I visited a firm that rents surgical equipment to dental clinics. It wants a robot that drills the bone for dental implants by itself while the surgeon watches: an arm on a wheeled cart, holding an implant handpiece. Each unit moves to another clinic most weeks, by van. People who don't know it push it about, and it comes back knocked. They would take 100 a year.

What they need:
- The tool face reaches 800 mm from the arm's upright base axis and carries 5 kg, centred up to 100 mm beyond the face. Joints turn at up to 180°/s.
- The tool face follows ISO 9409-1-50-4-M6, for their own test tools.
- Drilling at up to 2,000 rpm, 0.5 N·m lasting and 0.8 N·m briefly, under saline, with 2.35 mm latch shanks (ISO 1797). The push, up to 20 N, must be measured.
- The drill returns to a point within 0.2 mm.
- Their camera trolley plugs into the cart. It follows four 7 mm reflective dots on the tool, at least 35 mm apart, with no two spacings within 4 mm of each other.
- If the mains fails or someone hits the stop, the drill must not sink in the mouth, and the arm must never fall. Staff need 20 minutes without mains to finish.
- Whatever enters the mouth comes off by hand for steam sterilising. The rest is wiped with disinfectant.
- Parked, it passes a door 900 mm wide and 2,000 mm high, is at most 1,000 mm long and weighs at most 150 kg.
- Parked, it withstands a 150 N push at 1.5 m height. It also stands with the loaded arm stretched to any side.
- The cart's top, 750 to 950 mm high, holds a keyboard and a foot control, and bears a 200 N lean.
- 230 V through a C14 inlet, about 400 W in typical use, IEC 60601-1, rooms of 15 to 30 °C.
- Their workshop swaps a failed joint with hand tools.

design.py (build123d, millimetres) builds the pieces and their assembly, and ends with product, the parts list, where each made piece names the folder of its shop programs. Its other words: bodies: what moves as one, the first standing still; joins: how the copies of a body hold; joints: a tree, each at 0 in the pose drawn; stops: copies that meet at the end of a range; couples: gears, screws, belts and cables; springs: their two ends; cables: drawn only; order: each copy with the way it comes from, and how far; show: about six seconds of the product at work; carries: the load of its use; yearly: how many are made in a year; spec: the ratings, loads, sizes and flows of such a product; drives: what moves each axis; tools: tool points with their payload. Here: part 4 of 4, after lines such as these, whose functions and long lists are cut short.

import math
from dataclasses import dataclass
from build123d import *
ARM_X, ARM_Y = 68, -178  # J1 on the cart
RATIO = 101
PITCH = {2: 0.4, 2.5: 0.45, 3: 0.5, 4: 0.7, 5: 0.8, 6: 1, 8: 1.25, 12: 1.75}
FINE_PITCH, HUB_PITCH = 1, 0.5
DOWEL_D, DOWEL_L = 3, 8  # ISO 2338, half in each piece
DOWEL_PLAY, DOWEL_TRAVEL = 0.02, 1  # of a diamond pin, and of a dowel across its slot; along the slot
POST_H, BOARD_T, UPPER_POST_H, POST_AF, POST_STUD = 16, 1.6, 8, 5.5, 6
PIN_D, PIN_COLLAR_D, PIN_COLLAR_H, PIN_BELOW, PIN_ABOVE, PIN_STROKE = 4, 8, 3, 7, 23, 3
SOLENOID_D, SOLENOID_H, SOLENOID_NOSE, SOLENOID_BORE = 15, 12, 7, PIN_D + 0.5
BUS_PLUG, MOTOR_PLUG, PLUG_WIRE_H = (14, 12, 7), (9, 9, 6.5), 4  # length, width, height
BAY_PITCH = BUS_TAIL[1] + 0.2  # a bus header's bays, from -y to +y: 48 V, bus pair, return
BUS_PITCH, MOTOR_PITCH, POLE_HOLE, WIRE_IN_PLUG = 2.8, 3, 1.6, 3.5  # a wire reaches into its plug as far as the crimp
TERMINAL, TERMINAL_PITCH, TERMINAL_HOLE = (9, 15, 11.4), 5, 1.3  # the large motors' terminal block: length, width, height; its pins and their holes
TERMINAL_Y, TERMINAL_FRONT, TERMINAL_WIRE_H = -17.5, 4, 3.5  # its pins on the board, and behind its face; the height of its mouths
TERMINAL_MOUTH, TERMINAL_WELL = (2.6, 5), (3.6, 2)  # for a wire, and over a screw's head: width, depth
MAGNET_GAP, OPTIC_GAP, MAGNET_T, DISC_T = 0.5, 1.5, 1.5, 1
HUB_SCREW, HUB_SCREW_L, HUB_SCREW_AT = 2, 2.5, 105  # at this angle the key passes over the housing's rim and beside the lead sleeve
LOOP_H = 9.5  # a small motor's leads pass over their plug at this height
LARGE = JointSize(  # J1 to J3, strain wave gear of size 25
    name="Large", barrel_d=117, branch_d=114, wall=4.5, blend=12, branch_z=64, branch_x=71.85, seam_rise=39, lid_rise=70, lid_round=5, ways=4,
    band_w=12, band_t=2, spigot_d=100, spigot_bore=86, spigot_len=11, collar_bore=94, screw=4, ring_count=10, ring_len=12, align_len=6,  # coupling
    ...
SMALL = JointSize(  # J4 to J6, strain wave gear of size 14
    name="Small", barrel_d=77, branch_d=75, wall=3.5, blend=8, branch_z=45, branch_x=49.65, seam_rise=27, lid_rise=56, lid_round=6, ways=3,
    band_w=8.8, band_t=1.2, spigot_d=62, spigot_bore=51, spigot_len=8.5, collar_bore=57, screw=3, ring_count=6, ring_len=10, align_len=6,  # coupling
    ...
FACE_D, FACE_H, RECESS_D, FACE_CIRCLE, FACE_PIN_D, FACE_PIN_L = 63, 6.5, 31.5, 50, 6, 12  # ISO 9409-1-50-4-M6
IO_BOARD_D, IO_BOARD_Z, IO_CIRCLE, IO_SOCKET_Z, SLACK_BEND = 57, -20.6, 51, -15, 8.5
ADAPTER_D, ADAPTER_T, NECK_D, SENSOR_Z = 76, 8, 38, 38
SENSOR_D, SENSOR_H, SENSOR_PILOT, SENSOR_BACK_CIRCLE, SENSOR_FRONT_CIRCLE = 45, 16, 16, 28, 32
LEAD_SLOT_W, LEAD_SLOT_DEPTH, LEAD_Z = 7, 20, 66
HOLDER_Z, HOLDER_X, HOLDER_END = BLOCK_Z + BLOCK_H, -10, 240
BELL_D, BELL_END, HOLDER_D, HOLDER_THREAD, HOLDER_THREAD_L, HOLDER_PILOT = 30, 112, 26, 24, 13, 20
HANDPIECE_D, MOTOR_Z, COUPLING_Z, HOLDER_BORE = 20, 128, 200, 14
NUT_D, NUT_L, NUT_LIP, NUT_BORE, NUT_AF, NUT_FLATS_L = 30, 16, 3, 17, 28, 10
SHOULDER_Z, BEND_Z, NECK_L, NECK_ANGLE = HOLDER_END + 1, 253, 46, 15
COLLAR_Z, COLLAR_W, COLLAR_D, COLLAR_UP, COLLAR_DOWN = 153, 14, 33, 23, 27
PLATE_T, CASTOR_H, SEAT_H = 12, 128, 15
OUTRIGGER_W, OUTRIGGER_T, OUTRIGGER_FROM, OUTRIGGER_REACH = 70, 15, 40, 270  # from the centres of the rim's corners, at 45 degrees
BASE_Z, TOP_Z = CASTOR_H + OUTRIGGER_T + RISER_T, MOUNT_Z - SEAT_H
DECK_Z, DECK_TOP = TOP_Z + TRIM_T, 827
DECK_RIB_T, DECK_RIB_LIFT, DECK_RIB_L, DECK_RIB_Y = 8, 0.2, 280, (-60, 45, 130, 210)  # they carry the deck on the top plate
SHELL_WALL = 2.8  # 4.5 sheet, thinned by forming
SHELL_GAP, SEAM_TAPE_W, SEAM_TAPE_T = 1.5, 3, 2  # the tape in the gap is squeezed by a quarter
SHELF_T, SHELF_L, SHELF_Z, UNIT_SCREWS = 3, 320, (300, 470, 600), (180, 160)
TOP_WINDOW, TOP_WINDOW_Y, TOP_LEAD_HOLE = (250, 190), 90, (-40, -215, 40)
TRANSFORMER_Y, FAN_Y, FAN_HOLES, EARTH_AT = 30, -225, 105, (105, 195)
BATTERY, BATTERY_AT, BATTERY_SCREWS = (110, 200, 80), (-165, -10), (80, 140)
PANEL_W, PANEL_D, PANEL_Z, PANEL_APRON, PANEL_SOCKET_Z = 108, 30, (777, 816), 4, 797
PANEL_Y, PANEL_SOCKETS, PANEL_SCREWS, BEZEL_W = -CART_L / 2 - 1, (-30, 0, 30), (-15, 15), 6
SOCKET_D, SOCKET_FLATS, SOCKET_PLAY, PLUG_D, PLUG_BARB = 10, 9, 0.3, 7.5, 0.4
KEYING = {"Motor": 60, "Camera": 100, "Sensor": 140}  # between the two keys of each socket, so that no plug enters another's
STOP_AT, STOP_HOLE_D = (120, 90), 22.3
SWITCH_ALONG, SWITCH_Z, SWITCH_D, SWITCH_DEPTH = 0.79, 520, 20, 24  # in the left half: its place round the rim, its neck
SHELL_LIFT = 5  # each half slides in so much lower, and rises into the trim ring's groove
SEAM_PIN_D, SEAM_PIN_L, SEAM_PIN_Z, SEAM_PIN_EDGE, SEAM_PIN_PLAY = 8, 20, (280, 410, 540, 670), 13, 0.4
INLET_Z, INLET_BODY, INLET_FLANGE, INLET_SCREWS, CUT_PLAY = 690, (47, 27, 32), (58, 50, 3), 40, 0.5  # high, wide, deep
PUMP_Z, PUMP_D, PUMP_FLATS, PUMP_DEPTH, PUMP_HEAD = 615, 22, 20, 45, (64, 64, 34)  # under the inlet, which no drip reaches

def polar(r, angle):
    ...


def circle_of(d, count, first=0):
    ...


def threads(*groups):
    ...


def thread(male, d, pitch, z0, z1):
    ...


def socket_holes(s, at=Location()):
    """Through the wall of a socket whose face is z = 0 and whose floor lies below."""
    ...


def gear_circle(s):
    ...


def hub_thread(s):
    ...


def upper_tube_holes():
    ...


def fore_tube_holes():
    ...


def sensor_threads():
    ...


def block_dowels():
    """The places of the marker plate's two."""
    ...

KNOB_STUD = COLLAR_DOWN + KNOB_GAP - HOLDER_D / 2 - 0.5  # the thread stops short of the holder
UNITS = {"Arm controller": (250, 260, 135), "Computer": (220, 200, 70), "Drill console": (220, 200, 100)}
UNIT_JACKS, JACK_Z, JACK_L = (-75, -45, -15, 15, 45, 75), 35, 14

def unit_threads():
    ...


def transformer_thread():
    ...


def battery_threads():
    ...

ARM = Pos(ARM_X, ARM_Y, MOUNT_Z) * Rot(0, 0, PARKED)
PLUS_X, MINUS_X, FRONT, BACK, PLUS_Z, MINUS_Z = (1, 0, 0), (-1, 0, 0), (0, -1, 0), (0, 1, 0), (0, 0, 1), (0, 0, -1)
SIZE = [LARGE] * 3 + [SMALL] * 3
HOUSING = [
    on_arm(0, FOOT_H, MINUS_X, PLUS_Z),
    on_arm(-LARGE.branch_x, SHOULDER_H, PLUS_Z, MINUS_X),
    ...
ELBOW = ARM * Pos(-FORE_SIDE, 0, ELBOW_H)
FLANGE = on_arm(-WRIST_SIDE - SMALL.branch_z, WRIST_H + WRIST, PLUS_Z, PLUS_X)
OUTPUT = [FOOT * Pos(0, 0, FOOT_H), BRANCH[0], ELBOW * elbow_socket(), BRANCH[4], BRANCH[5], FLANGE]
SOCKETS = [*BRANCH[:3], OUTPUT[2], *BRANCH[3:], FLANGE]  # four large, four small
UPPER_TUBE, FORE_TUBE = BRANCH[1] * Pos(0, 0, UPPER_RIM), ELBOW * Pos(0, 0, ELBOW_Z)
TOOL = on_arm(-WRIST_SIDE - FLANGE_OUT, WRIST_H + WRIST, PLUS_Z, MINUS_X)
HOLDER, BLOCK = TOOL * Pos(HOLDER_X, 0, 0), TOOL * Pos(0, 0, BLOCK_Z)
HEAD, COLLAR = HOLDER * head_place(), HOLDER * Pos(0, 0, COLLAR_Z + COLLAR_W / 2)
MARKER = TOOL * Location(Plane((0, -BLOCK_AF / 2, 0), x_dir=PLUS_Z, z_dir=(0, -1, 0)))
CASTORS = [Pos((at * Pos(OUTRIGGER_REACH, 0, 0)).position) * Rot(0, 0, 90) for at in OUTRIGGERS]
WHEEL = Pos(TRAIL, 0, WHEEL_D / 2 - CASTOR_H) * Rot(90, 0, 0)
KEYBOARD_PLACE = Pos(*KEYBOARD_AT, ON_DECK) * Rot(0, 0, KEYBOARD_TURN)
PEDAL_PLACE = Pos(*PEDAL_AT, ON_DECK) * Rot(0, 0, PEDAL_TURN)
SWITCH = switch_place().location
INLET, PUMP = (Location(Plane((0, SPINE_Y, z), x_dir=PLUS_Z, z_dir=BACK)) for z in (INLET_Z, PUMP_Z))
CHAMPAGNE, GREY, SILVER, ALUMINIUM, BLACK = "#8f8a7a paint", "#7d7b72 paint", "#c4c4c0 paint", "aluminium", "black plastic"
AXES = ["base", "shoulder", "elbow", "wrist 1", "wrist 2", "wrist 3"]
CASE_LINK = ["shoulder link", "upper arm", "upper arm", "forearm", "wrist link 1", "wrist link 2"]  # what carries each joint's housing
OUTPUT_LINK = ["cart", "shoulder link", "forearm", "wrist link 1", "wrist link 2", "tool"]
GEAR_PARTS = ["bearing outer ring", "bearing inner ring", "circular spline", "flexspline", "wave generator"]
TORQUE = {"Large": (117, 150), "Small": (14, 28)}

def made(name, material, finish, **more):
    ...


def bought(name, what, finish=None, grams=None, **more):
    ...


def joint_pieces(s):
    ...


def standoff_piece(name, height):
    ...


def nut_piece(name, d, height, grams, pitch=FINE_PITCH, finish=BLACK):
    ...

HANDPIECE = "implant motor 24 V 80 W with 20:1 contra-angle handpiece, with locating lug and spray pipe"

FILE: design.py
CASTOR = "swivel castor 100 with total lock, stem M12, 100 kg"
FOOT_CONTROL = "wireless foot control for the implant motor"
PIECES = [
    *joint_pieces(LARGE),
    *joint_pieces(SMALL),
    bought("Encoder hub screw", f"socket set screw M{HUB_SCREW} x {HUB_SCREW_L} with cone point", "blackened steel", 0.05, material="steel", threads=[thread(True, HUB_SCREW, PITCH[HUB_SCREW], 0, 0.9 - HUB_SCREW_L)]),
    made("Brake pin", "case-hardening steel 16MnCr5", "steel"),
    made("Brake spring", "spring steel", "steel"),
    bought("Brake solenoid", f"solenoid coil {SOLENOID_D} x {SOLENOID_H}, 48 V, 60 W to pull in and 1.5 W to hold, board mount, can insulated from the coil", "steel", 11),
    bought("Angle read head", f"solder-on read head for a two-track magnet ring, absolute, 19 bit, SPI, 3.3 V, gap {MAGNET_GAP} +-0.3", BLACK, 0.3),
    bought("Motor read head", f"solder-on read head for a reflective disc, channels A, B and index, 3.3 V, gap {OPTIC_GAP} +-0.5", BLACK, 0.3),
    bought("Bus connector", "header with three keyed plugs: two single poles of 20 A, one signal pair", BLACK, 2),
    bought("Motor terminal block", f"PCB screw terminal block PT 1,5/3-5,0-H, 3 poles, pitch {TERMINAL_PITCH}, 17.5 A, for 1.5 mm2", "green plastic", 3),
    bought("Motor connector", f"keyed header and plug, 3 poles, pitch {MOTOR_PITCH}, 5 A", "white plastic", 1),
    standoff_piece("Board standoff", POST_H),
    standoff_piece("Lid standoff", UPPER_POST_H),
    bought("Lid screw", "ISO4762 M3x8", "blackened steel"),
    made("Foot", "aluminium 6061-T6", ALUMINIUM),
    made("Base flange", "aluminium 6061-T6", ALUMINIUM),
    bought("Base screw", "ISO4762 M4x16"),
    bought("Base alignment screw", f"ISO4026 M3x{LARGE.align_len}"),
    bought("Foot bolt", "ISO4762 M8x20"),
    bought("Foot pin", "ISO2338 8x24"),
    made("Upper tube end", "aluminium 6061-T6", ALUMINIUM),
    made("Upper tube", "aluminium 6061-T6", ALUMINIUM),
    bought("Upper tube screw", "ISO10642 M4x8"),
    made("Upper sleeve", "ABS", CHAMPAGNE),
    made("Elbow", "aluminium A356", CHAMPAGNE),
    made("Forearm tube", "aluminium 6061-T6", "#aaa99b paint"),
    made("Forearm tube end", "aluminium 6061-T6", ALUMINIUM),
    bought("Forearm tube screw", "ISO10642 M3x8", "stainless steel"),
    made("Tool flange", "aluminium 6061-T6", ALUMINIUM),
    made("Tool board", "FR4", "green plastic"),
    bought("Tool board screw", "ISO4762 M2.5x6"),
    bought("Tool socket", "panel socket M8, 8 poles, 24 V 1.5 A", "steel", 4, threads=[thread(True, 8, FINE_PITCH, 0, -7.5)]),
    # the pilots centre adapter, sensor and holder, and these pins only clock them: each is set in retaining compound with a ridge toward the axis
    bought("Tool pin", f"diamond locating pin {FACE_PIN_D} x {FACE_PIN_L}, hardened and ground to {FACE_PIN_D - DOWEL_PLAY}", "stainless steel", 2.3, material="stainless steel 420"),
    made("Sensor adapter", "aluminium 6061-T6", "black paint"),
    bought("Adapter screw", "ISO4762 M6x12", "stainless steel"),
    bought("Tool dowel", f"diamond locating pin {DOWEL_D} x {DOWEL_L}, hardened and ground to {DOWEL_D - DOWEL_PLAY}", "stainless steel", 0.4, material="stainless steel 420"),
    bought("Force sensor", "six-axis force and torque sensor 45 x 16, 290 N, 10 Nm, 24 V 1 W", "stainless steel", 92, material="stainless steel 304", threads=threads(sensor_threads())),
    bought("Sensor screw", "ISO4762 M4x16"),
    made("Tool block", "aluminium 6061-T6", "#b9b29c paint"),
    bought("Block screw", "ISO4762 M4x10"),
    bought("Block dowel", f"ISO2338 {DOWEL_D}x{DOWEL_L}"),
    made("Holder", "aluminium 6061-T6", "#45463f anodised aluminium", threads=[thread(True, HOLDER_THREAD, FINE_PITCH, HOLDER_END, HOLDER_END - HOLDER_THREAD_L + 2)]),
    bought("Holder screw", "ISO4762 M3x12"),
    made("Holder nut", "stainless steel 303", "blackened steel", threads=[thread(False, HOLDER_THREAD, FINE_PITCH, SHOULDER_Z + NUT_LIP - NUT_L, SHOULDER_Z - 2.5)]),
    bought("Micromotor", HANDPIECE, "stainless steel", 110),
    bought("Contra-angle", HANDPIECE, "stainless steel", 75),
    bought("Drill chuck", HANDPIECE, "stainless steel", 2),
    bought("Implant drill", "implant twist drill 2.0, latch shank 2.35 to ISO 1797", "stainless steel", 0.6, material="stainless steel 420"),
    made("Marker collar", "aluminium 6061-T6", ALUMINIUM),
    made("Clamp knob", "stainless steel 303", "stainless steel", threads=[thread(True, 6, 1, KNOB_STUD, 2)]),
    made("Marker stalk", "stainless steel 304", "stainless steel"),
    made("Marker disc", "aluminium 6061-T6", "#5a5650 paint"),
    made("Marker plate", "aluminium 5052-H32", "#e6e4d8 paint"),
    bought("Marker screw", "ISO10642 M3x8"),
    bought("Reflector", "infrared reflector dot 7, self-adhesive", "#cfcfcb plastic", 0.1),
    made("Base plate", "mild steel S235", "dark grey paint"),
    made("Riser", "mild steel S235", "dark grey paint"),
    made("Outrigger", "mild steel S235", "dark grey paint"),
    made("Post", "mild steel S235", "dark grey paint"),
    made("Shelf", "mild steel S235", "dark grey paint"),
    made("Spine", "mild steel S235", "dark grey paint"),
    made("Top plate", "mild steel S235", "dark grey paint"),
    made("Arm seat", "mild steel S235", "dark grey paint"),
    bought("Castor stem", CASTOR, "zinc steel", 120, threads=[thread(True, 12, 1.75, 0, OUTRIGGER_T)]),
    bought("Castor fork", CASTOR, "light grey plastic", 380),
    bought("Castor wheel", CASTOR, "grey rubber", 250),
    made("Right shell", "ABS V0", CHAMPAGNE),
    made("Left shell", "ABS V0", CHAMPAGNE),
    *(bought(f"{end} seam tape", f"self-adhesive closed-cell EPDM foam tape {SEAM_TAPE_W} x {SEAM_TAPE_T}", "#7d7b72 rubber", 0.5, material="foam") for end in ("Front", "Rear", "Upper")),
    *(made(f"{place} rib", "ABS V0", "grey plastic") for place in ("Right front", "Left front", "Rear")),
    bought("Seam pin", f"ISO2338 {SEAM_PIN_D}x{SEAM_PIN_L}"),
    made("Rear bezel", "PA12", "grey plastic"),
    bought("Rear bezel screw", "ISO4762 M3x8", "stainless steel"),
    made("Shell rib", "ABS V0", "grey plastic"),
    bought("Rib washer", "washer ISO 7093 M5", "zinc steel", 1.5, material="steel"),
    bought("Rib screw", "ISO4762 M5x20"),
    made("Trim ring", "ABS V0", "white plastic"),
    made("Deck", "ABS V0", "#454b5a plastic"),
    made("Deck seal", "rubber EPDM", "#454b5a rubber"),
    made("Deck rib", "ABS V0", "grey plastic"),
    made("Short deck rib", "ABS V0", "grey plastic"),
    made("Socket panel", "PA12", "#2a2c30 paint"),
    made("Panel bezel", "PA12", "white plastic"),
    bought("Deck screw", "TAPPING 3.5x19"),
    *(bought(f"{name} socket", f"push-pull panel socket, two keys at {angle} degrees, thread M10 x 1", "#3a3a3a plastic", 12, threads=[thread(True, SOCKET_D, FINE_PITCH, 0, -17.5)]) for name, angle in KEYING.items()),
    nut_piece("Panel socket nut", SOCKET_D, 3, 1.7, finish="brass"),
    *(bought(f"{name} plug", f"push-pull cable plug, two keyways at {KEYING[name]} degrees", "light grey plastic", 15) for name in ("Motor", "Sensor")),
    bought("Arm controller", "arm controller 230 V, with 48 V 12.5 A and 24 V 2 A supplies, battery charger, breaker, safety relays with standstill monitor, and braking clamp", "zinc steel", 8500, threads=threads(unit_threads())),
    bought("Computer", "medical computer 230 V 90 W with 48 V back-up input and force sensor interface", "dark grey paint", 3200, threads=threads(unit_threads())),
    bought("Drill console", "implant motor console 230 V 120 W, with 48 V back-up input and pump output", "light grey paint", 3500, threads=threads(unit_threads())),
    bought("Unit screw", "ISO4762 M4x10"),
    bought("Transformer", "medical isolation transformer 230 V 1000 VA, potted, with thermal fuse and mains filter", BLACK, 9000, threads=threads(transformer_thread())),
    bought("Transformer bolt", "ISO4762 M8x25"),
    bought("Fan", "fan 120 x 25, 24 V 2 W, with finger guard", BLACK, 160),
    bought("Fan screw", "ISO4762 M4x35"),
    bought("Buffer battery", "LiFePO4 battery 48 V 6 Ah, 20 A, 30 A for two seconds, cased, with protection board, fuse and thermistor", "dark grey paint", 3000, threads=threads(battery_threads())),
    bought("Battery screw", "ISO4762 M4x20"),
    bought("Mains inlet", "power entry module 250 V 10 A for two screws: inlet C14 with cord lock, two-pole switch, two fuses 5 x 20 T 6.3 A, terminal boot", BLACK, 45),
    bought("Inlet screw", "ISO4762 M3x8", "stainless steel"),
    bought("Earth lug", "ring terminal M5", "brass", 1, material="copper"),
    bought("Earth washer", "serrated lock washer DIN 6798 A M5", "zinc steel", 0.3, material="spring steel"),
    bought("Earth screw", "ISO4762 M5x10"),
    bought("Main switch", "on and off push button 24 V 0.5 A with locating lug, thread M20 x 1", BLACK, 12, threads=[thread(True, SWITCH_D, FINE_PITCH, -SHELL_WALL, -16)]),
    nut_piece("Main switch nut", SWITCH_D, 5, 2),
    bought("Irrigation pump", "peristaltic saline pump 24 V 6 W, 100 ml a minute, thread M22 x 1.5 with two flats", "light grey plastic", 220, threads=[thread(True, PUMP_D, 1.5, 0, 1 - PUMP_DEPTH)]),
    nut_piece("Pump nut", PUMP_D, 6, 12, 1.5, "brass"),
    bought("Stop button", "emergency stop button 22, two contacts, 24 V 3 A", "red plastic", 45, threads=[thread(True, 22, 1.5, 0, -16)]),
    nut_piece("Stop button nut", 22, 6, 3, 1.5),
    bought("Keyboard", "wireless keyboard with stand", "#2c2c2e plastic", 600),
    bought("Foot control", FOOT_CONTROL, "#3c4250 plastic", 1000),
    bought("Speed pedal", FOOT_CONTROL, "#3f6b9e plastic", 100),
    bought("Programme key", FOOT_CONTROL, "#b49be8 plastic", 25),
    bought("Reverse key", FOOT_CONTROL, "#bccb2e plastic", 25),
    bought("Pump key", FOOT_CONTROL, "#6f7680 plastic", 4),
]


def xyz(frame, *point):
    return list((frame * Pos(*point)).position)


def way(frame, *direction):
    return list((frame * Pos(*direction)).position - frame.position)


def numbers(piece, count, first=1):
    return [f"{piece}-{k}" for k in range(first, first + count)]


def own(j, piece, count=1):
    """Joint j's copies of a piece of its own size."""
    return numbers(f"{SIZE[j].name} {piece}", count, j % 3 * count + 1)


def shared(j, piece, count=1):
    """Its copies of a piece that both sizes share; count 0 is one at each post."""
    return numbers(piece, count or SIZE[j].ways, sum(count or s.ways for s in SIZE[:j]) + 1)


def flange_of(j):
    return ["Base flange-1"] if j == 0 else [f"Large output flange-{j}"] if j < 3 else own(j, "output flange")


def coupling_of(k):
    s = LARGE if k < 4 else SMALL
    return numbers(f"{s.name} coupling screw", s.ring_count, k % 4 * s.ring_count + 1), [f"{s.name} alignment screw-{k % 4 + 1}"], [f"{s.name} flat ring-{k % 4 + 1}"]


def on_board(j):
    return shared(j, "Brake solenoid") + shared(j, "Bus connector", 2) + numbers("Motor terminal block" if SIZE[j].terminal else "Motor connector", 1, j % 3 + 1)


def under_board(j):
    return shared(j, "Angle read head") + shared(j, "Motor read head")


def case_parts(j):
    n = SIZE[j].ways
    single = ["housing", "lid", "lid gasket", "bearing outer ring", "circular spline", "motor can", "stator", "preload spring", "rear flange", "snap ring", "lead sleeve", "drive board"]
    screws = own(j, "gear screw", len(gear_circle(SIZE[j]))) + own(j, "can screw", n) + own(j, "rear screw", n) + [c for p in ("Board standoff", "Lid standoff", "Lid screw") for c in shared(j, p, 0)]
    return [c for p in single for c in own(j, p)] + own(j, "ball bearing outer", 2) + screws + on_board(j) + under_board(j) + shared(j, "Brake spring")


def output_parts(j):
    return flange_of(j) + own(j, "flange screw", SIZE[j].hub_count) + shared(j, "Encoder hub screw") + [c for p in ("flexspline", "bearing inner ring", "cable tube", "cable liner", "encoder hub", "magnet ring", "slide ring") for c in own(j, p)]


def rotor_parts(j):
    return [c for p in ("rotor shaft", "rotor", "wave generator", "circlip", "tube bush", "tube seal", "star spacer", "star wheel", "friction spring", "hub nut", "code disc") for c in own(j, p)] + own(j, "ball bearing inner", 2)


def ones(*pieces):
    return [f"{p}-1" for p in pieces]


SEAM_TAPES, SEAM_PINS = ones("Front seam tape", "Rear seam tape", "Upper seam tape"), numbers("Seam pin", len(SEAM_PIN_Z))

bodies = {
    "cart": ["Base plate-1"],
    "shoulder link": [],
    "upper arm": ones("Upper tube", "Upper sleeve") + numbers("Upper tube end", 2) + numbers("Upper tube screw", 8) + ["Large slide ring-4"],
    "forearm": ones("Elbow", "Forearm tube", "Forearm tube end") + numbers("Forearm tube screw", 8),
    "wrist link 1": [],
    "wrist link 2": [],
    "tool": ones("Tool flange", "Tool board", "Tool socket", "Tool pin", "Sensor adapter", "Force sensor", "Tool block", "Holder", "Holder nut", "Micromotor", "Contra-angle", "Marker collar", "Clamp knob", "Marker stalk", "Marker disc", "Marker plate")
    + ["Bus connector-13"] + [c for p, n in (("Tool board screw", 3), ("Adapter screw", 4), ("Sensor screw", 3), ("Block screw", 3), ("Tool dowel", 3), ("Block dowel", 2), ("Holder screw", 3), ("Marker screw", 2), ("Reflector", 4)) for c in numbers(p, n)],
    "drill": ones("Drill chuck", "Implant drill"),
    "keyboard": ["Keyboard-1"],
    "foot control": ones("Foot control", "Speed pedal", "Programme key", "Reverse key", "Pump key"),
}
for k, link in enumerate(["shoulder link", "upper arm", "upper arm", "forearm", "forearm", "wrist link 1", "wrist link 2", "tool"]):
    bodies[link] += sum(coupling_of(k), [])

# The ranges are those of the joints. The controller also keeps the arm off the cart and off itself (the elbow folds to about 160), and within the slack of the tool's two leads
# Hub nuts and the foot's alignment screw are locked with a compound that a spanner frees. So are the other screws in arm and tool and the castors' stems, for which no join is listed
# Each wave generator is set in a retaining compound that a puller frees, so that its flats drive without backlash.
joints, joins, couples, drives, stops, springs = [], [], [], [], [], []
for j, (axis, s, at) in enumerate(zip(AXES, SIZE, HOUSING)):
    case, output, rotor_name, brake = CASE_LINK[j], OUTPUT_LINK[j], f"{axis} rotor", f"{axis} brake"
    (shaft,), (pin,), (board,) = own(j, "rotor shaft"), shared(j, "Brake pin"), own(j, "drive board")
    bodies[case] += case_parts(j)
    bodies[output] += output_parts(j)
    bodies[rotor_name], bodies[f"{brake} pin"] = rotor_parts(j), [pin]
    line = {"at": xyz(at, 0, 0, 0), "axis": way(at, 0, 0, 1)}
    parent, child = (output, case) if j < 2 else (case, output)
    joints += [
        {"name": axis, "type": "hinge", "on": parent, "moves": child, **line, "range": [-360, 360], "after": {brake: PIN_STROKE}},
        {"name": rotor_name, "type": "hinge", "on": case, "moves": rotor_name, **line},
        {"name": brake, "type": "slide", "on": case, "moves": f"{brake} pin", "at": xyz(at, 0, s.pin_r, s.plate_z), "axis": line["axis"], "range": [0, PIN_STROKE]},
    ]
    couples.append({"follows": rotor_name, "drive": axis, "ratio": RATIO if j < 2 else -RATIO, "between": own(j, "wave generator") + own(j, "flexspline"), "unit": True})
    drives.append({"joint": axis, "by": own(j, "stator") + own(j, "rotor"), "rated": TORQUE[s.name][0], "peak": TORQUE[s.name][1], "speed": 180, "brake": True})
    stops += [{"joint": brake, "at": 0, "between": [pin, *own(j, "rear flange")]}, {"joint": brake, "at": PIN_STROKE, "between": [pin, *shared(j, "Brake solenoid")]}]
    springs.append({"copy": shared(j, "Brake spring")[0], "from": [case, xyz(at, 0, s.pin_r, s.board_z)], "to": [f"{brake} pin", xyz(at, 0, s.pin_r, s.plate_z + PIN_COLLAR_H)]})
    joins += [[c, shaft, "press"] for c in own(j, "tube bush") + own(j, "tube seal") + own(j, "ball bearing inner", 2)]
    bonded = [("stator", "motor can"), ("rotor", "rotor shaft"), ("lead sleeve", "rear flange"), ("code disc", "hub nut"), ("magnet ring", "encoder hub"), ("cable liner", "cable tube"), ("lid gasket", "lid")]
    joins += [own(j, a) + own(j, b) + ["glue"] for a, b in (*bonded, ("hub nut", "rotor shaft"), ("wave generator", "rotor shaft"))]
    joins += [own(j, "cable tube") + flange_of(j) + ["press"], *([c, board, "solder"] for c in on_board(j) + under_board(j))]

# Keyboard and foot control only lie on the deck, and are taken off before the arm works; their keys are drawn fixed
joints += [
    {"name": "drill", "type": "hinge", "on": "tool", "moves": "drill", "at": xyz(HEAD, 0, 0, 0), "axis": way(HEAD, 0, 0, 1)},
    {"name": "keyboard", "type": "slide", "on": "cart", "moves": "keyboard", "at": xyz(KEYBOARD_PLACE, 0, 0, 0), "axis": [0, 0.6, 0.8], "range": [0, 150], "loose": True},
    {"name": "foot control", "type": "slide", "on": "cart", "moves": "foot control", "at": xyz(PEDAL_PLACE, 0, 0, 0), "axis": [0, 0.6, 0.8], "range": [0, 150], "loose": True},
]
drives.append({"joint": "drill", "by": ones("Contra-angle", "Drill chuck"), "rated": 0.5, "peak": 0.8, "speed": 12000})  # the micromotor drives, through the contra-angle's own gears
for k, at in enumerate(CASTORS, 1):
    stem, fork, wheel = (f"Castor {part}-{k}" for part in ("stem", "fork", "wheel"))
    bodies[f"castor {k}"], bodies[f"wheel {k}"] = [fork], [wheel]
    joints += [
        {"name": f"swivel {k}", "type": "hinge", "on": "cart", "moves": f"castor {k}", "at": xyz(at, 0, 0, 0), "axis": [0, 0, 1], "holds_by": [stem, fork]},
        {"name": f"wheel {k}", "type": "hinge", "on": f"castor {k}", "moves": f"wheel {k}", "at": xyz(at * WHEEL, 0, 0, 0), "axis": [1, 0, 0], "holds_by": [fork, wheel]},
    ]

joins += [
    *([c, "Upper tube-1", "glue"] for c in numbers("Upper tube end", 2)),
    ["Upper sleeve-1", "Upper tube end-1", "glue"],
    *([c, "Forearm tube-1", "glue"] for c in ones("Elbow", "Forearm tube end")),
    ["Bus connector-13", "Tool board-1", "solder"],
    *([c, "Sensor adapter-1", "glue"] for c in ones("Tool pin", "Tool dowel")),
    *([c, "Tool block-1", "glue"] for c in ("Tool dowel-2", "Tool dowel-3")),
    *([c, "Tool block-1", "press"] for c in numbers("Block dowel", 2)),
    ["Implant drill-1", "Drill chuck-1", "snap"],
    *(["Marker stalk-1", c, "glue"] for c in ones("Marker collar", "Marker disc")),
    *([c, "Marker plate-1", "glue"] for c in numbers("Reflector", 4)),
    *([post, c, "weld"] for post in numbers("Post", 4) for c in ones("Base plate", "Top plate") + numbers("Shelf", 3)),  # MIG fillets
    *([f"Riser-{k}", c, "weld"] for k in range(1, 5) for c in ("Base plate-1", f"Outrigger-{k}")),
    *(["Spine-1", c, "weld"] for c in ones("Base plate", "Top plate")),
    ["Arm seat-1", "Top plate-1", "weld"],
    *([c, "Arm seat-1", "press"] for c in numbers("Foot pin", 2)),
    *([c, f"{side} shell-1", "glue"] for k, side in enumerate(("Right", "Left"), 1) for c in (f"Shell rib-{k}", f"{side} front rib-1", f"Rear rib-{k}")),
    *([c, "Right front rib-1", "glue"] for c in SEAM_PINS),
    *([c, "Right shell-1", "glue"] for c in SEAM_TAPES),
    *([c, "Foot-1", "glue"] for c in ones("Deck seal", "Base alignment screw")),
    *(["Deck-1", c, "glue"] for c in ones("Trim ring", "Socket panel", "Short deck rib") + numbers("Deck rib", len(DECK_RIB_Y))),
    ["Panel bezel-1", "Socket panel-1", "glue"],
    ["Motor plug-1", "Motor socket-1", "snap"],  # a pull on the plug's sleeve frees the latch
    ["Sensor plug-1", "Sensor socket-1", "snap"],
]


# ---------------------------------------------------------------- cables
def lead(body, frame, *points):
    """Points (x, y, z, direction) of one frame on one body."""
    return [[body, xyz(frame, *p[:3]), way(frame, *p[3])] for p in points]


def backward(points):
    return [[body, at, [-v for v in heading]] for body, at, heading in reversed(points)]


def bay(y):
    """The middle of the bay that takes a wire which runs at y."""
    return math.copysign(BAY_PITCH, y) if y else 0


def tube_way(j, y):
    """From the board's plug down the cable tube, to the output face."""
    s = SIZE[j]
    z = s.board_top + PLUG_WIRE_H
    case = lead(CASE_LINK[j], HOUSING[j], (s.in_plug_x - WIRE_IN_PLUG, bay(y), z, PLUS_X), (-s.bend, bay(y), z, PLUS_X), (0, y, z - s.bend, MINUS_Z))
    return case + lead(OUTPUT_LINK[j], HOUSING[j], (0, y, 0, MINUS_Z))


def branch_way(j, y, crossed=True):
    """From the board's other plug, past the motor can, into the branch. Neighbouring boards face opposite ways, so beside the can red and black cross round the bus pair."""
    s = SIZE[j]
    z, x, r = s.board_top + PLUG_WIRE_H, s.notch_x, s.bend
    high, low, end = z - r, s.branch_z + r, -y if crossed else y
    half_turn = [(x + b, a, high - k * (high - low) / 4, (a, -b, (low - high) / math.pi)) for k, (a, b) in enumerate((polar(y, turn) for turn in (45, 90, 135)), 1) if crossed]
    top = [(s.out_plug_x - WIRE_IN_PLUG, bay(y), z, PLUS_X), (x - r, bay(y), z, PLUS_X), (x, y, high, MINUS_Z)]
    return lead(CASE_LINK[j], HOUSING[j], *top, *half_turn, (x, end, low, MINUS_Z), (x + r, end, s.branch_z, PLUS_X))


def cart_way(y):
    """From J1 down to the arm controller."""
    return lead("cart", Pos(*way(HOUSING[0], 0, y, 0)), (ARM_X, ARM_Y, TOP_Z - 60, MINUS_Z), (ARM_X, ARM_Y, arm_jack[2] + 110, MINUS_Z), (arm_jack[0], arm_jack[1] + JACK_L / 2, arm_jack[2] + 6, MINUS_Z))


def harness(s, run):
    """48 V, bus pair and return, side by side. Each is threaded with its own plug on, and lies loose in the bores; run gives the way of the one at y on the boards."""
    apart = (s.wire_d + s.bus_d) / 2 + 0.15
    return [{"d": d, "finish": colour, "through": run(k * apart)} for k, d, colour in ((-1, s.wire_d, "red plastic"), (0, s.bus_d, "grey plastic"), (1, s.wire_d, "black plastic"))]


def flange_loop(y):
    """J6's wires make a loose turn in the tool flange, which takes up their twist. They lie one over the other in it."""
    r = SLACK_BEND
    turn_round = [(0, r, BACK), (r, 2 * r, PLUS_X), (2 * r, r, FRONT), (r, 0, MINUS_X)]
    return lead("tool", FLANGE, *((a, b, -y - r - k, heading) for k, (a, b, heading) in enumerate(turn_round)), (SMALL.in_plug_x - WIRE_IN_PLUG, bay(y), IO_BOARD_Z + BOARD_T + PLUG_WIRE_H, MINUS_X))


def phase_leads(j):
    """Bunched in their sleeve. Over the board they make a loose turn: slack enough to draw the plug or their ends, and lift them out of the board's notch."""
    s = SIZE[j]
    r, low, high = s.phase_bend, s.iron_z + s.iron_h + s.coil_h, s.board_top + LOOP_H

    def to_plug(x, y):
        up = [(x, y - s.lead_r, low, PLUS_Z), (x, y - s.lead_r, high - r, PLUS_Z), (x, r - s.lead_r, high - y, BACK)]
        down = (LOOP_H - PLUG_WIRE_H) / 4
        loop = [(a - r, b + s.motor_plug_y, high - y - k * down, (-b, a, -down * (0 < k < 4) * 2 / math.pi)) for k, (a, b) in enumerate(polar(r + x, 90 * k) for k in range(5))]
        return lead(CASE_LINK[j], HOUSING[j], *up, *loop)

    def to_terminal(x, y, pole):
        """Toward the rim, round to one side and back, clear of the screws. The middle lead lies over its neighbour."""
        side, out, end = pole or -1, -s.lead_r - r, pole * TERMINAL_PITCH
        top, mouth, far = s.board_top + r + 1.3 * y, s.board_top + TERMINAL_WIRE_H, x + 2 * side * r
        level, run = mouth + (0 if pole else 1.2 * s.phase_d), s.motor_plug_y - out
        across = polar(1, 90 + 2 * math.degrees(math.atan2(far - end, run)))
        up = [(x, y - s.lead_r, low, PLUS_Z), (x, y - s.lead_r, s.board_top, PLUS_Z), (x, out, top, FRONT)]
        loop = [(x + side * r, out - r, (2 * top + level) / 3, (side, 0, (level - top) / (3 * r))), (far, out, level + 1, (0, 1, -0.1)), ((far + end) / 2, out + run / 2, level, (*across, (mouth - level) / (2 * r)))]
        return lead(CASE_LINK[j], HOUSING[j], *up, *loop, (end, s.motor_plug_y, mouth, BACK), (end, s.motor_plug_y + TERMINAL_MOUTH[1], mouth, BACK))

    wires = zip(circle_of(1.16 * s.phase_d, 3, 90), (0, -1, 1), ("blue plastic", "yellow plastic", "white plastic"))
    return [{"d": s.phase_d, "finish": colour, "through": to_terminal(*at, pole) if s.terminal else to_plug(*at)} for at, pole, colour in wires]


def jack(name, k, side):
    """Plug k of a unit, in front (-1) or behind (1), heading out."""
    return UNIT_JACKS[k], side * (UNITS[name][1] / 2 + JACK_L), SHELF_Z[list(UNITS).index(name)] + SHELF_T + JACK_Z, (0, side, 0)


def into(point):
    return (*point[:3], tuple(-v for v in point[3]))


def in_cart(d, colour, *points):
    return {"d": d, "finish": colour, "through": lead("cart", Location(), *points)}


def riser(d, colour, start, x, y, end):
    """Leaves one plug, runs upright at x, y past the shelves, and enters another."""
    up = math.copysign(1, end[2] - start[2])
    return in_cart(d, colour, start, (x, y, start[2] + 45 * up, (0, 0, up)), (x, y, end[2] - 45 * up, (0, 0, up)), into(end))


def socket_lead(d, colour, k, end):
    """From a panel socket over the top plate, down its hole, to a unit."""
    x, y = TOP_LEAD_HOLE[0] + 6 * (k - 1), TOP_LEAD_HOLE[1] + 6 * (k - 1)
    return in_cart(d, colour, (PANEL_SOCKETS[k], PANEL_Y + 18, PANEL_SOCKET_Z, BACK), (PANEL_SOCKETS[k], PANEL_Y + PANEL_D + 3, PANEL_SOCKET_Z, BACK), (x, y, TOP_Z - 4, MINUS_Z), (x, y, end[2] + 60, MINUS_Z), into(end))


def pole(at, depth, across=0):
    """A terminal at the back of a part in shell or spine, heading out of it."""
    return (*xyz(at, 0, across, -depth), tuple(way(at, 0, 0, -1)))


def tap(x):
    return x, TRANSFORMER_Y + 110, BASE_Z + PLATE_T + 45, BACK


PLUG_TAIL, ON_BASE = PANEL_Y - 42, BASE_Z + PLATE_T
arm_jack, earth_lug = jack("Arm controller", 5, -1), (EARTH_AT[0] - 16, EARTH_AT[1], ON_BASE + 2, MINUS_X)
battery_plug = (BATTERY_AT[0] - BATTERY[0] / 4, BATTERY_AT[1] + BATTERY[1] / 4, ON_BASE + BATTERY[2] + JACK_L, PLUS_Z)
# Rails
#   mains 230 V, 6.3 A: inlet with cord lock, a fuse in each pole and a two-pole switch, all in one case on the spine; then filter and isolation transformer; from it to controller, computer and console. Earth goes to its own screw.
#   48 V, 12.5 A (20 A for two seconds): from the controller's supply or its battery, through breaker and safety relays and the red and black wires, to the six drive boards in a chain, and to the tool board.
#     The wires bear the breaker's current all the way (2 mm2 to the elbow, 1.3 mm2 beyond). Each drive board has a fuse of its own: 10 A in J1 to J3, 4 A in J4 to J6.
#   48 V back-up: from the battery, ahead of the relays, 2.5 A to the computer, which feeds force sensor and camera, and 3 A to the drill console, which feeds the pump. The battery's 288 Wh carry all 400 W for 40 minutes, before losses.
#   24 V, 2 A: from the controller to the fan, the main switch and the two channels of the stop button; 24 V, 0.6 A from the tool board to the tool socket.
#   12 V and 3.3 V: made on each drive board, for its gate driver and its logic.
# Loads and inputs
#   each motor: its board's bridge, three phase leads (17 A peak in J1 to J3, 4 A in J4 to J6); each brake: a switch on the board that carries its solenoid (1.25 A to pull in, 0.2 A to hold);
#     In J1 to J3 the phase leads are 1.5 mm2 in FEP, and end with ferrules in a terminal block of 17.5 A: yellow in A, blue in B, white in C. In J4 to J6 they are 0.35 mm2, with a plug of 5 A.
#   both encoders: read heads under the board; the boards: the grey bus pair from the controller, each on a crystal's clock; handpiece motor: the console, grey lead; irrigation pump: the console; force sensor: the computer, black lead.
# Stop button, and loss of the mains: neither starts a move.
#   The console's enable line opens and the set points are cut off at once; the drives halt within 0.1 s, and the pins drop.
#   Outside the mouth the safety relays then cut the 48 V: category 1 of IEC 60204-1.
#   In the mouth the star wheels' play would let the drill sink, so the drives hold where they stand: category 2, which IEC 80601-2-77 leaves to the maker's risk analysis.
#     The standstill monitor cuts the 48 V if a joint strays by 0.01 degree.
#   Withdrawal is a command of its own, after the button is reset: only while the surgeon holds the pedal down, with force sensor and camera live, at 2 mm/s and 15 N at most.
#   After a loss of the mains, drilling may also resume on the battery: the failure is confirmed on the keyboard, which closes the console's enable line again, and the relays too if they have opened; then the surgeon presses the pedal anew.
# The earth runs from its screw to the transformer, and on in the three cords. No mains wire leaves the frame; the main switch's lead hangs in a loop, and is unplugged once the left shell is drawn off.
# The middle socket of the panel takes the lead of the camera trolley.
# The saline bag, its hose from the pump to the spray pipe, the suction and the drape over arm and holder are sterile sets, fitted for each operation, and are not drawn
cables = [
    *harness(LARGE, lambda y: tube_way(0, y) + cart_way(y)),
    *harness(LARGE, lambda y: branch_way(0, y) + backward(tube_way(1, y))),
    *harness(LARGE, lambda y: branch_way(1, y, crossed=False) + backward(branch_way(2, y))),
    *harness(SMALL, lambda y: tube_way(2, y) + lead("forearm", ELBOW, (-30, -y, 0, PLUS_X), (0, -y, 30, PLUS_Z)) + backward(branch_way(3, y))),
    *harness(SMALL, lambda y: tube_way(3, y) + backward(branch_way(4, y))),
    *harness(SMALL, lambda y: tube_way(4, y) + backward(branch_way(5, y))),
    *harness(SMALL, lambda y: tube_way(5, y) + flange_loop(y)),
    *(c for j in range(6) for c in phase_leads(j)),
    {"d": 1.4, "finish": "grey plastic", "through": lead("tool", FLANGE, (0, 8.5 - SMALL.branch_d / 2, IO_SOCKET_Z, BACK), (0, -21, IO_BOARD_Z + BOARD_T, MINUS_Z))},
    {"d": 5, "finish": "#b9b9b2 rubber", "through": lead("tool", HOLDER, (0, 0, MOTOR_Z - 14, MINUS_Z), (0, 0, LEAD_Z + 16, MINUS_Z), (-16, 0, LEAD_Z, MINUS_X), (-60, 0, LEAD_Z - 4, MINUS_X))
     + lead("upper arm", ARM, (-232, -10, 600, (0, -0.1, -1)), (-268, -62, 380, (0.1, -0.1, -1)), (-215, -74, 170, (0, 0, -1)))
     + lead("cart", Location(), (-200, -268, 830, (0, -0.2, -1)), (-150, -330, 620, (0.5, -0.3, -1)), (20, -420, 480, (1, -0.2, 0)), (70, -430, 680, (-0.3, 0.2, 1)), (PANEL_SOCKETS[0], PLUG_TAIL, PANEL_SOCKET_Z, BACK))},
    {"d": 3.5, "finish": "black rubber", "through": lead("tool", TOOL, (-SENSOR_D / 2 - 11, 0, SENSOR_Z + 6, MINUS_X), (-110, 0, SENSOR_Z + 18, MINUS_X))
     + lead("cart", Location(), (-197, -255, 930, MINUS_Z), (-213, -270, 790, MINUS_Z), (-227, -272, 768, MINUS_X), (-241, -274, 782, PLUS_Z), (-227, -277, 794, PLUS_X), (-205, -286, 772, (0.6, -0.3, -1)))
     + lead("cart", Location(), (-148, -325, 726, (1, -0.6, -0.1)), (-80, -360, 750, (1, -0.4, 0.6)), (0, -378, 793, (1, 0, 0.2)), (PANEL_SOCKETS[2], PLUG_TAIL, PANEL_SOCKET_Z, BACK))},
    socket_lead(4, "grey plastic", 0, jack("Drill console", 1, -1)),
    socket_lead(4, "blue plastic", 1, jack("Computer", 1, -1)),
    socket_lead(3.5, "black plastic", 2, jack("Computer", 2, -1)),
    riser(4, "blue plastic", jack("Arm controller", 0, -1), -75, -195, jack("Computer", 0, -1)),
    riser(3, "grey plastic", jack("Arm controller", 3, -1), 15, -195, jack("Drill console", 3, -1)),
    in_cart(3, "black plastic", jack("Arm controller", 2, -1), (-15, -175, 280, MINUS_Z), (-15, FAN_Y + 57, ON_BASE + 25, MINUS_Z)),
    in_cart(4, "yellow plastic", (*STOP_AT, DECK_TOP - 36, MINUS_Z), (STOP_AT[0] - 10, STOP_AT[1] + 10, 740, (-0.2, 0.4, -1)), (75, 200, 600, MINUS_Z), (75, 200, 390, MINUS_Z), into(jack("Arm controller", 5, 1))),
    in_cart(3.5, "grey plastic", jack("Drill console", 2, 1), into(pole(PUMP, PUMP_DEPTH))),
    in_cart(4, "grey plastic", pole(SWITCH, SWITCH_DEPTH), (-125, 195, 450, MINUS_Z), (-140, 215, 250, MINUS_Z), (-110, 215, 215, PLUS_X), (-80, 215, 250, PLUS_Z), (-55, 180, 332, (0.4, -1, 0.4)), into(jack("Arm controller", 1, 1))),
    in_cart(6, "red plastic", battery_plug, (-190, 80, 320, (0, 1, 0.3)), (-190, 150, 338, BACK), (-135, 190, 338, PLUS_X), into(jack("Arm controller", 0, 1))),
    riser(4, "red plastic", jack("Arm controller", 4, 1), 45, 178, jack("Computer", 4, 1)),
    riser(4, "red plastic", jack("Arm controller", 3, 1), 30, 178, jack("Drill console", 3, 1)),
    in_cart(6, "black plastic", pole(INLET, INLET_BODY[2], -7), (-25, 200, 655, (-0.4, 0, -1)), (-45, 215, 560, MINUS_Z), (-45, 215, 290, MINUS_Z), into(tap(-45))),
    in_cart(2.8, "green plastic", pole(INLET, INLET_BODY[2], 7), (20, 212, 665, (0.4, 0, -1)), (30, 230, 560, MINUS_Z), (30, 230, ON_BASE + 70, MINUS_Z), into(earth_lug)),
    in_cart(2.8, "green plastic", earth_lug, (45, EARTH_AT[1] - 10, ON_BASE + 25, (-0.6, -0.6, 0.6)), into(tap(30))),
    riser(6, "black plastic", tap(-15), -15, 195, jack("Arm controller", 2, 1)),
    riser(6, "black plastic", tap(15), 15, 195, jack("Computer", 3, 1)),
    riser(6, "black plastic", tap(45), 45, 195, jack("Drill console", 4, 1)),
]


# ---------------------------------------------------------------- order of assembly
def put(names, frame=Location(), *direction, travel=40):
    names = [names] if isinstance(names, str) else names
    return {"put": names, "from": way(frame, *direction), "travel": travel} if direction else {"put": names}


def group(name, *steps):
    return {"group": name, "steps": list(steps)}


def driven_in(names, frame, planes, travel=20):
    return [put(name, frame, *plane.z_dir, travel=travel) for name, plane in zip(names, planes)]


def module(j):
    """One joint, built aside; it stays open until the arm is wired. The motor is finished on the bench, where the shaft is held by its flats for the hub nut.
    The stator comes with its plug or ferrules on: its leads are laid into the notches of rear flange and board as these go on."""
    s, at, name, n = SIZE[j], HOUSING[j], f"J{j + 1}", SIZE[j].ways
    above = lambda names, travel=s.top_z: put(names, at, *PLUS_Z, travel=travel)
    below = lambda names, travel=s.top_z: put(names, at, *MINUS_Z, travel=travel)
    inner, outer = own(j, "ball bearing inner", 2), own(j, "ball bearing outer", 2)
    return [
        group(f"{name} shaft", put(own(j, "rotor shaft")), above(own(j, "rotor")), below([inner[0], outer[0]]), above(own(j, "tube bush"), 20), above(own(j, "tube seal"), 10)),
        group(f"{name} rear end", put(own(j, "rear flange")), below([inner[1], outer[1]], 20), below(own(j, "snap ring"), 10)),
        group(
            f"{name} motor", put(own(j, "motor can")), *(above(names) for names in (own(j, "stator"), own(j, "preload spring"), f"@{name} shaft", f"@{name} rear end", own(j, "rear screw", n))),
            *(above(own(j, p)) for p in ("lead sleeve", "star spacer", "star wheel", "friction spring", "hub nut", "code disc")), below(own(j, "wave generator")), below(own(j, "circlip"), 10),
        ),
        group(f"{name} output", put(flange_of(j)), above(own(j, "cable tube"), 20), above(own(j, "cable liner"))),
        group(f"{name} hub", put(own(j, "encoder hub")), above(own(j, "magnet ring"), 10)),
        group(f"{name} board", put(own(j, "drive board")), below(under_board(j), 15), above(on_board(j), 15)),
        group(f"{name} lid", put(own(j, "lid")), below(own(j, "lid gasket"), 60)),
        group(
            name, put(own(j, "housing")), below([c for p in GEAR_PARTS[:-1] for c in own(j, p)]), below(own(j, "gear screw", len(gear_circle(s)))),
            above(f"@{name} motor"), above(own(j, "can screw", n)), below(f"@{name} output"), below(own(j, "flange screw", s.hub_count)),
            above(f"@{name} hub"), *driven_in(shared(j, "Encoder hub screw"), OUTPUT[j], hub_thread(s).places, 5),
            above(shared(j, "Brake pin")), above(shared(j, "Brake spring")), above(shared(j, "Board standoff", 0)), above(f"@{name} board"), above(shared(j, "Lid standoff", 0)), below(own(j, "slide ring")),
        ),
    ]


def closed(j):
    """The harnesses are plugged in, and the lid goes on."""
    return [put(f"@J{j + 1} lid", HOUSING[j], *PLUS_Z, travel=60), put(shared(j, "Lid screw", 0), HOUSING[j], *PLUS_Z, travel=15)]


def coupled(k, what, side):
    """Feeds the harness through, plugs spigot and socket k together, from the spigot's side (1) or the socket's (-1), and screws them fast."""
    s, (screws, aligner, band) = LARGE if k < 4 else SMALL, coupling_of(k)
    ring_holes, align_hole = socket_holes(s)
    return [put(what, SOCKETS[k], 0, 0, side, travel=30), *driven_in(aligner + screws, SOCKETS[k], align_hole.places + ring_holes.places), {"put": band, "in_place": "opened"}]


def fitted(name, nut, at):
    return [put(name, at, *PLUS_Z, travel=50), put(nut, at, *MINUS_Z, travel=50)]


WORLD = Location()
neck = way(HEAD, 1, 0, 0)
order = [
    *(step for j in range(6) for step in module(j)),
    group(
        "upper arm", put("Upper tube-1"), put("Upper tube end-1", WORLD, *MINUS_Z), put("Upper tube end-2", WORLD, *PLUS_Z),
        *driven_in(numbers("Upper tube screw", 8), UPPER_TUBE, upper_tube_holes().places), put("Upper sleeve-1", WORLD, *PLUS_Z, travel=300), put("Large slide ring-4", WORLD, *MINUS_Z),
    ),
    group("forearm", put("Elbow-1"), put("Forearm tube-1", WORLD, *PLUS_Z), put("Forearm tube end-1", WORLD, *PLUS_Z), *driven_in(numbers("Forearm tube screw", 8), FORE_TUBE, fore_tube_holes().places)),
    group("tool board", put("Tool board-1"), put("Bus connector-13", FLANGE, *PLUS_Z)),
    group("tool flange", put("Tool flange-1"), put("@tool board", FLANGE, *PLUS_Z), put(numbers("Tool board screw", 3), FLANGE, *PLUS_Z), put("Tool socket-1", FLANGE, *FRONT)),
    group(
        "arm", put("@J1"), *coupled(0, "@J2", 1), *coupled(1, "@upper arm", 1), *coupled(2, "@J3", -1), *coupled(3, "@forearm", -1),
        *coupled(4, "@J4", -1), *coupled(5, "@J5", -1), *coupled(6, "@J6", -1), *coupled(7, "@tool flange", -1), *(step for j in range(6) for step in closed(j)),
    ),
    put("Base plate-1"), put(numbers("Riser", 4), WORLD, *MINUS_Z), put(numbers("Outrigger", 4), WORLD, *MINUS_Z),
    put(numbers("Post", 4), WORLD, *PLUS_Z), *(put(c, WORLD, *FRONT, travel=340) for c in numbers("Shelf", 3)), put("Spine-1", WORLD, *BACK), put("Top plate-1", WORLD, *PLUS_Z), put("Arm seat-1", WORLD, *PLUS_Z),
    *(put([f"Castor {part}-{k}" for part in ("stem", "fork", "wheel")], WORLD, *MINUS_Z) for k in range(1, 5)),
    put(numbers("Foot pin", 2), WORLD, *PLUS_Z), put("Foot-1", WORLD, *PLUS_Z), put(numbers("Foot bolt", 4), WORLD, *PLUS_Z), put("Base alignment screw-1", WORLD, *PLUS_X),
    group("panel", put("Socket panel-1"), put([f"{name} socket-1" for name in KEYING], WORLD, *FRONT), put(numbers("Panel socket nut", 3), WORLD, *BACK)),
    group(
        "deck", put("Deck-1"), put("Trim ring-1", WORLD, *MINUS_Z), put(numbers("Deck rib", len(DECK_RIB_Y)) + ones("Short deck rib"), WORLD, *MINUS_Z), put("@panel", WORLD, *MINUS_Z, travel=60),
        put("Stop button-1", WORLD, *PLUS_Z), put("Stop button nut-1", WORLD, *MINUS_Z),
    ),
    put("@deck", WORLD, *PLUS_Z, travel=60), put(numbers("Deck screw", 8), WORLD, *MINUS_Z), put("Deck seal-1", WORLD, *PLUS_Z, travel=15),
    put("@arm", WORLD, *PLUS_Z), put(numbers("Base screw", LARGE.ring_count), WORLD, *MINUS_Z, travel=60),
    *fitted("Irrigation pump-1", "Pump nut-1", PUMP), put("Mains inlet-1", WORLD, *BACK), put(numbers("Inlet screw", 2), WORLD, *BACK),
    *(step for k in (2, 1, 0) for step in (put(f"{list(UNITS)[k]}-1", WORLD, *FRONT, travel=340), put(numbers("Unit screw", 4, 4 * k + 1), WORLD, *MINUS_Z))),
    put("Transformer-1", WORLD, *FRONT, travel=480), put("Transformer bolt-1", WORLD, *MINUS_Z), put("Fan-1", WORLD, *PLUS_Z), put(numbers("Fan screw", 4), WORLD, *PLUS_Z),
    put("Earth lug-1", WORLD, *PLUS_Z), put("Earth washer-1", WORLD, *PLUS_Z), put("Earth screw-1", WORLD, *PLUS_Z),
    put("Buffer battery-1", WORLD, *MINUS_X, travel=160), put(numbers("Battery screw", 4), WORLD, *MINUS_Z),
    group(
        "right shell", put("Right shell-1"), put("Shell rib-1", WORLD, *MINUS_Z), put("Right front rib-1", WORLD, *BACK), put("Rear rib-1", WORLD, *FRONT),
        put(SEAM_PINS, WORLD, *MINUS_X), put(SEAM_TAPES, WORLD, *MINUS_X),
    ),
    group("left shell", put("Left shell-1"), put("Shell rib-2", WORLD, *MINUS_Z), put("Left front rib-1", WORLD, *BACK), put("Rear rib-2", WORLD, *FRONT), *fitted("Main switch-1", "Main switch nut-1", SWITCH)),
    {"put": ["@right shell"], "path": [[0, 0, -SHELL_LIFT], [300, 0, 0]]},
    {"put": ["@left shell"], "path": [[0, 0, -SHELL_LIFT], [-300, 0, 0]]},
    put(numbers("Rib washer", 8), WORLD, *MINUS_Z), put(numbers("Rib screw", 8), WORLD, *MINUS_Z), put("Panel bezel-1", WORLD, *FRONT),
    put("Rear bezel-1", WORLD, *BACK, travel=50), put(numbers("Rear bezel screw", 4), WORLD, *BACK),
    group("adapter", put("Sensor adapter-1"), put("Tool pin-1", TOOL, *MINUS_Z), put("Tool dowel-1", TOOL, *PLUS_Z)),
    group("block", put("Tool block-1"), put("Tool dowel-2", TOOL, *MINUS_Z), put("Tool dowel-3", TOOL, *PLUS_Z), *driven_in(numbers("Block dowel", 2), BLOCK, block_dowels())),
    *(put(names, TOOL, *PLUS_Z) for names in ("@adapter", numbers("Adapter screw", 4), "Force sensor-1", numbers("Sensor screw", 3), "@block", numbers("Block screw", 3))),
    group("holder", put("Holder-1"), put(ones("Micromotor", "Contra-angle", "Drill chuck"), TOOL, *PLUS_Z, travel=140)),  # the motor's lead goes through first, and then lies in the block's slot
    put("@holder", TOOL, *PLUS_Z), put(numbers("Holder screw", 3), TOOL, *PLUS_Z),
    group("marker", put("Marker collar-1"), put("Marker stalk-1", TOOL, *PLUS_X), put("Marker disc-1", TOOL, *MINUS_Z)),
    {"put": ["@marker"], "path": [way(TOOL, 0, 0, BEND_Z - COLLAR_Z - COLLAR_W / 2), [150 * v for v in neck]]}, put("Clamp knob-1", TOOL, *MINUS_X),
    {"put": ["Holder nut-1"], "path": [way(TOOL, 0, 0, 12), [70 * v for v in neck]]},
    put("Implant drill-1", HEAD, *PLUS_Z),
    put("Marker plate-1", MARKER, *PLUS_Z), put(numbers("Marker screw", 2), MARKER, *PLUS_Z), put(numbers("Reflector", 4), MARKER, *PLUS_Z),
    put(ones("Motor plug", "Sensor plug"), WORLD, *FRONT),
    put(bodies["foot control"], WORLD, 0, 0.6, 0.8), put("Keyboard-1", WORLD, 0, 0.6, 0.8),
]

RELEASED = {f"{axis} brake": PIN_STROKE for axis in AXES}
AT_MOUTH = dict(zip(AXES, (25, -25.4, -117.1, -126.4, -78, -23.4)))
AT_DEPTH = dict(zip(AXES, (26.2, -28.9, -117.7, -130.4, -76.8, -23.8)))
show = [
    {"move": RELEASED, "seconds": 0.3},
    {"move": AT_MOUTH, "seconds": 2},
    {"move": {**AT_DEPTH, "drill": 1440}, "seconds": 1.2, "steady": True},
    {"move": {**AT_MOUTH, "drill": 2880}, "seconds": 0.8, "steady": True},
    {"move": {axis: 0 for axis in AXES}, "seconds": 2},
]

product = {
    "name": "Autonomous",
    "yearly": 100,
    "pieces": {name: entry for piece in PIECES for name, entry in piece.items()},
    "bodies": bodies,
    "joins": joins,
    "joints": joints,
    "stops": stops,
    "couples": couples,
    "springs": springs,
    "drives": drives,
    "tools": [{"on": "Tool flange-1", "at": xyz(TOOL, 0, 0, 0), "payload_kg": 5}],  # the arm's rating; the tool as drawn takes 1 kg of it
    "carries": [{"on": ["Deck-1"], "newtons": 200}],  # a hand that leans on it
    "cables": cables,
    "order": order,
    "show": show,
    "spec": {
        "grams": 115000,
        "volts": 230,
        "watts": 400,  # in typical use: the arm 200, and about as much for computer, drill console, pump and fan
        "mates": [["Tool flange-1", "PCD 50"], ["Foot-1", "PCD 132"]],
    },
}
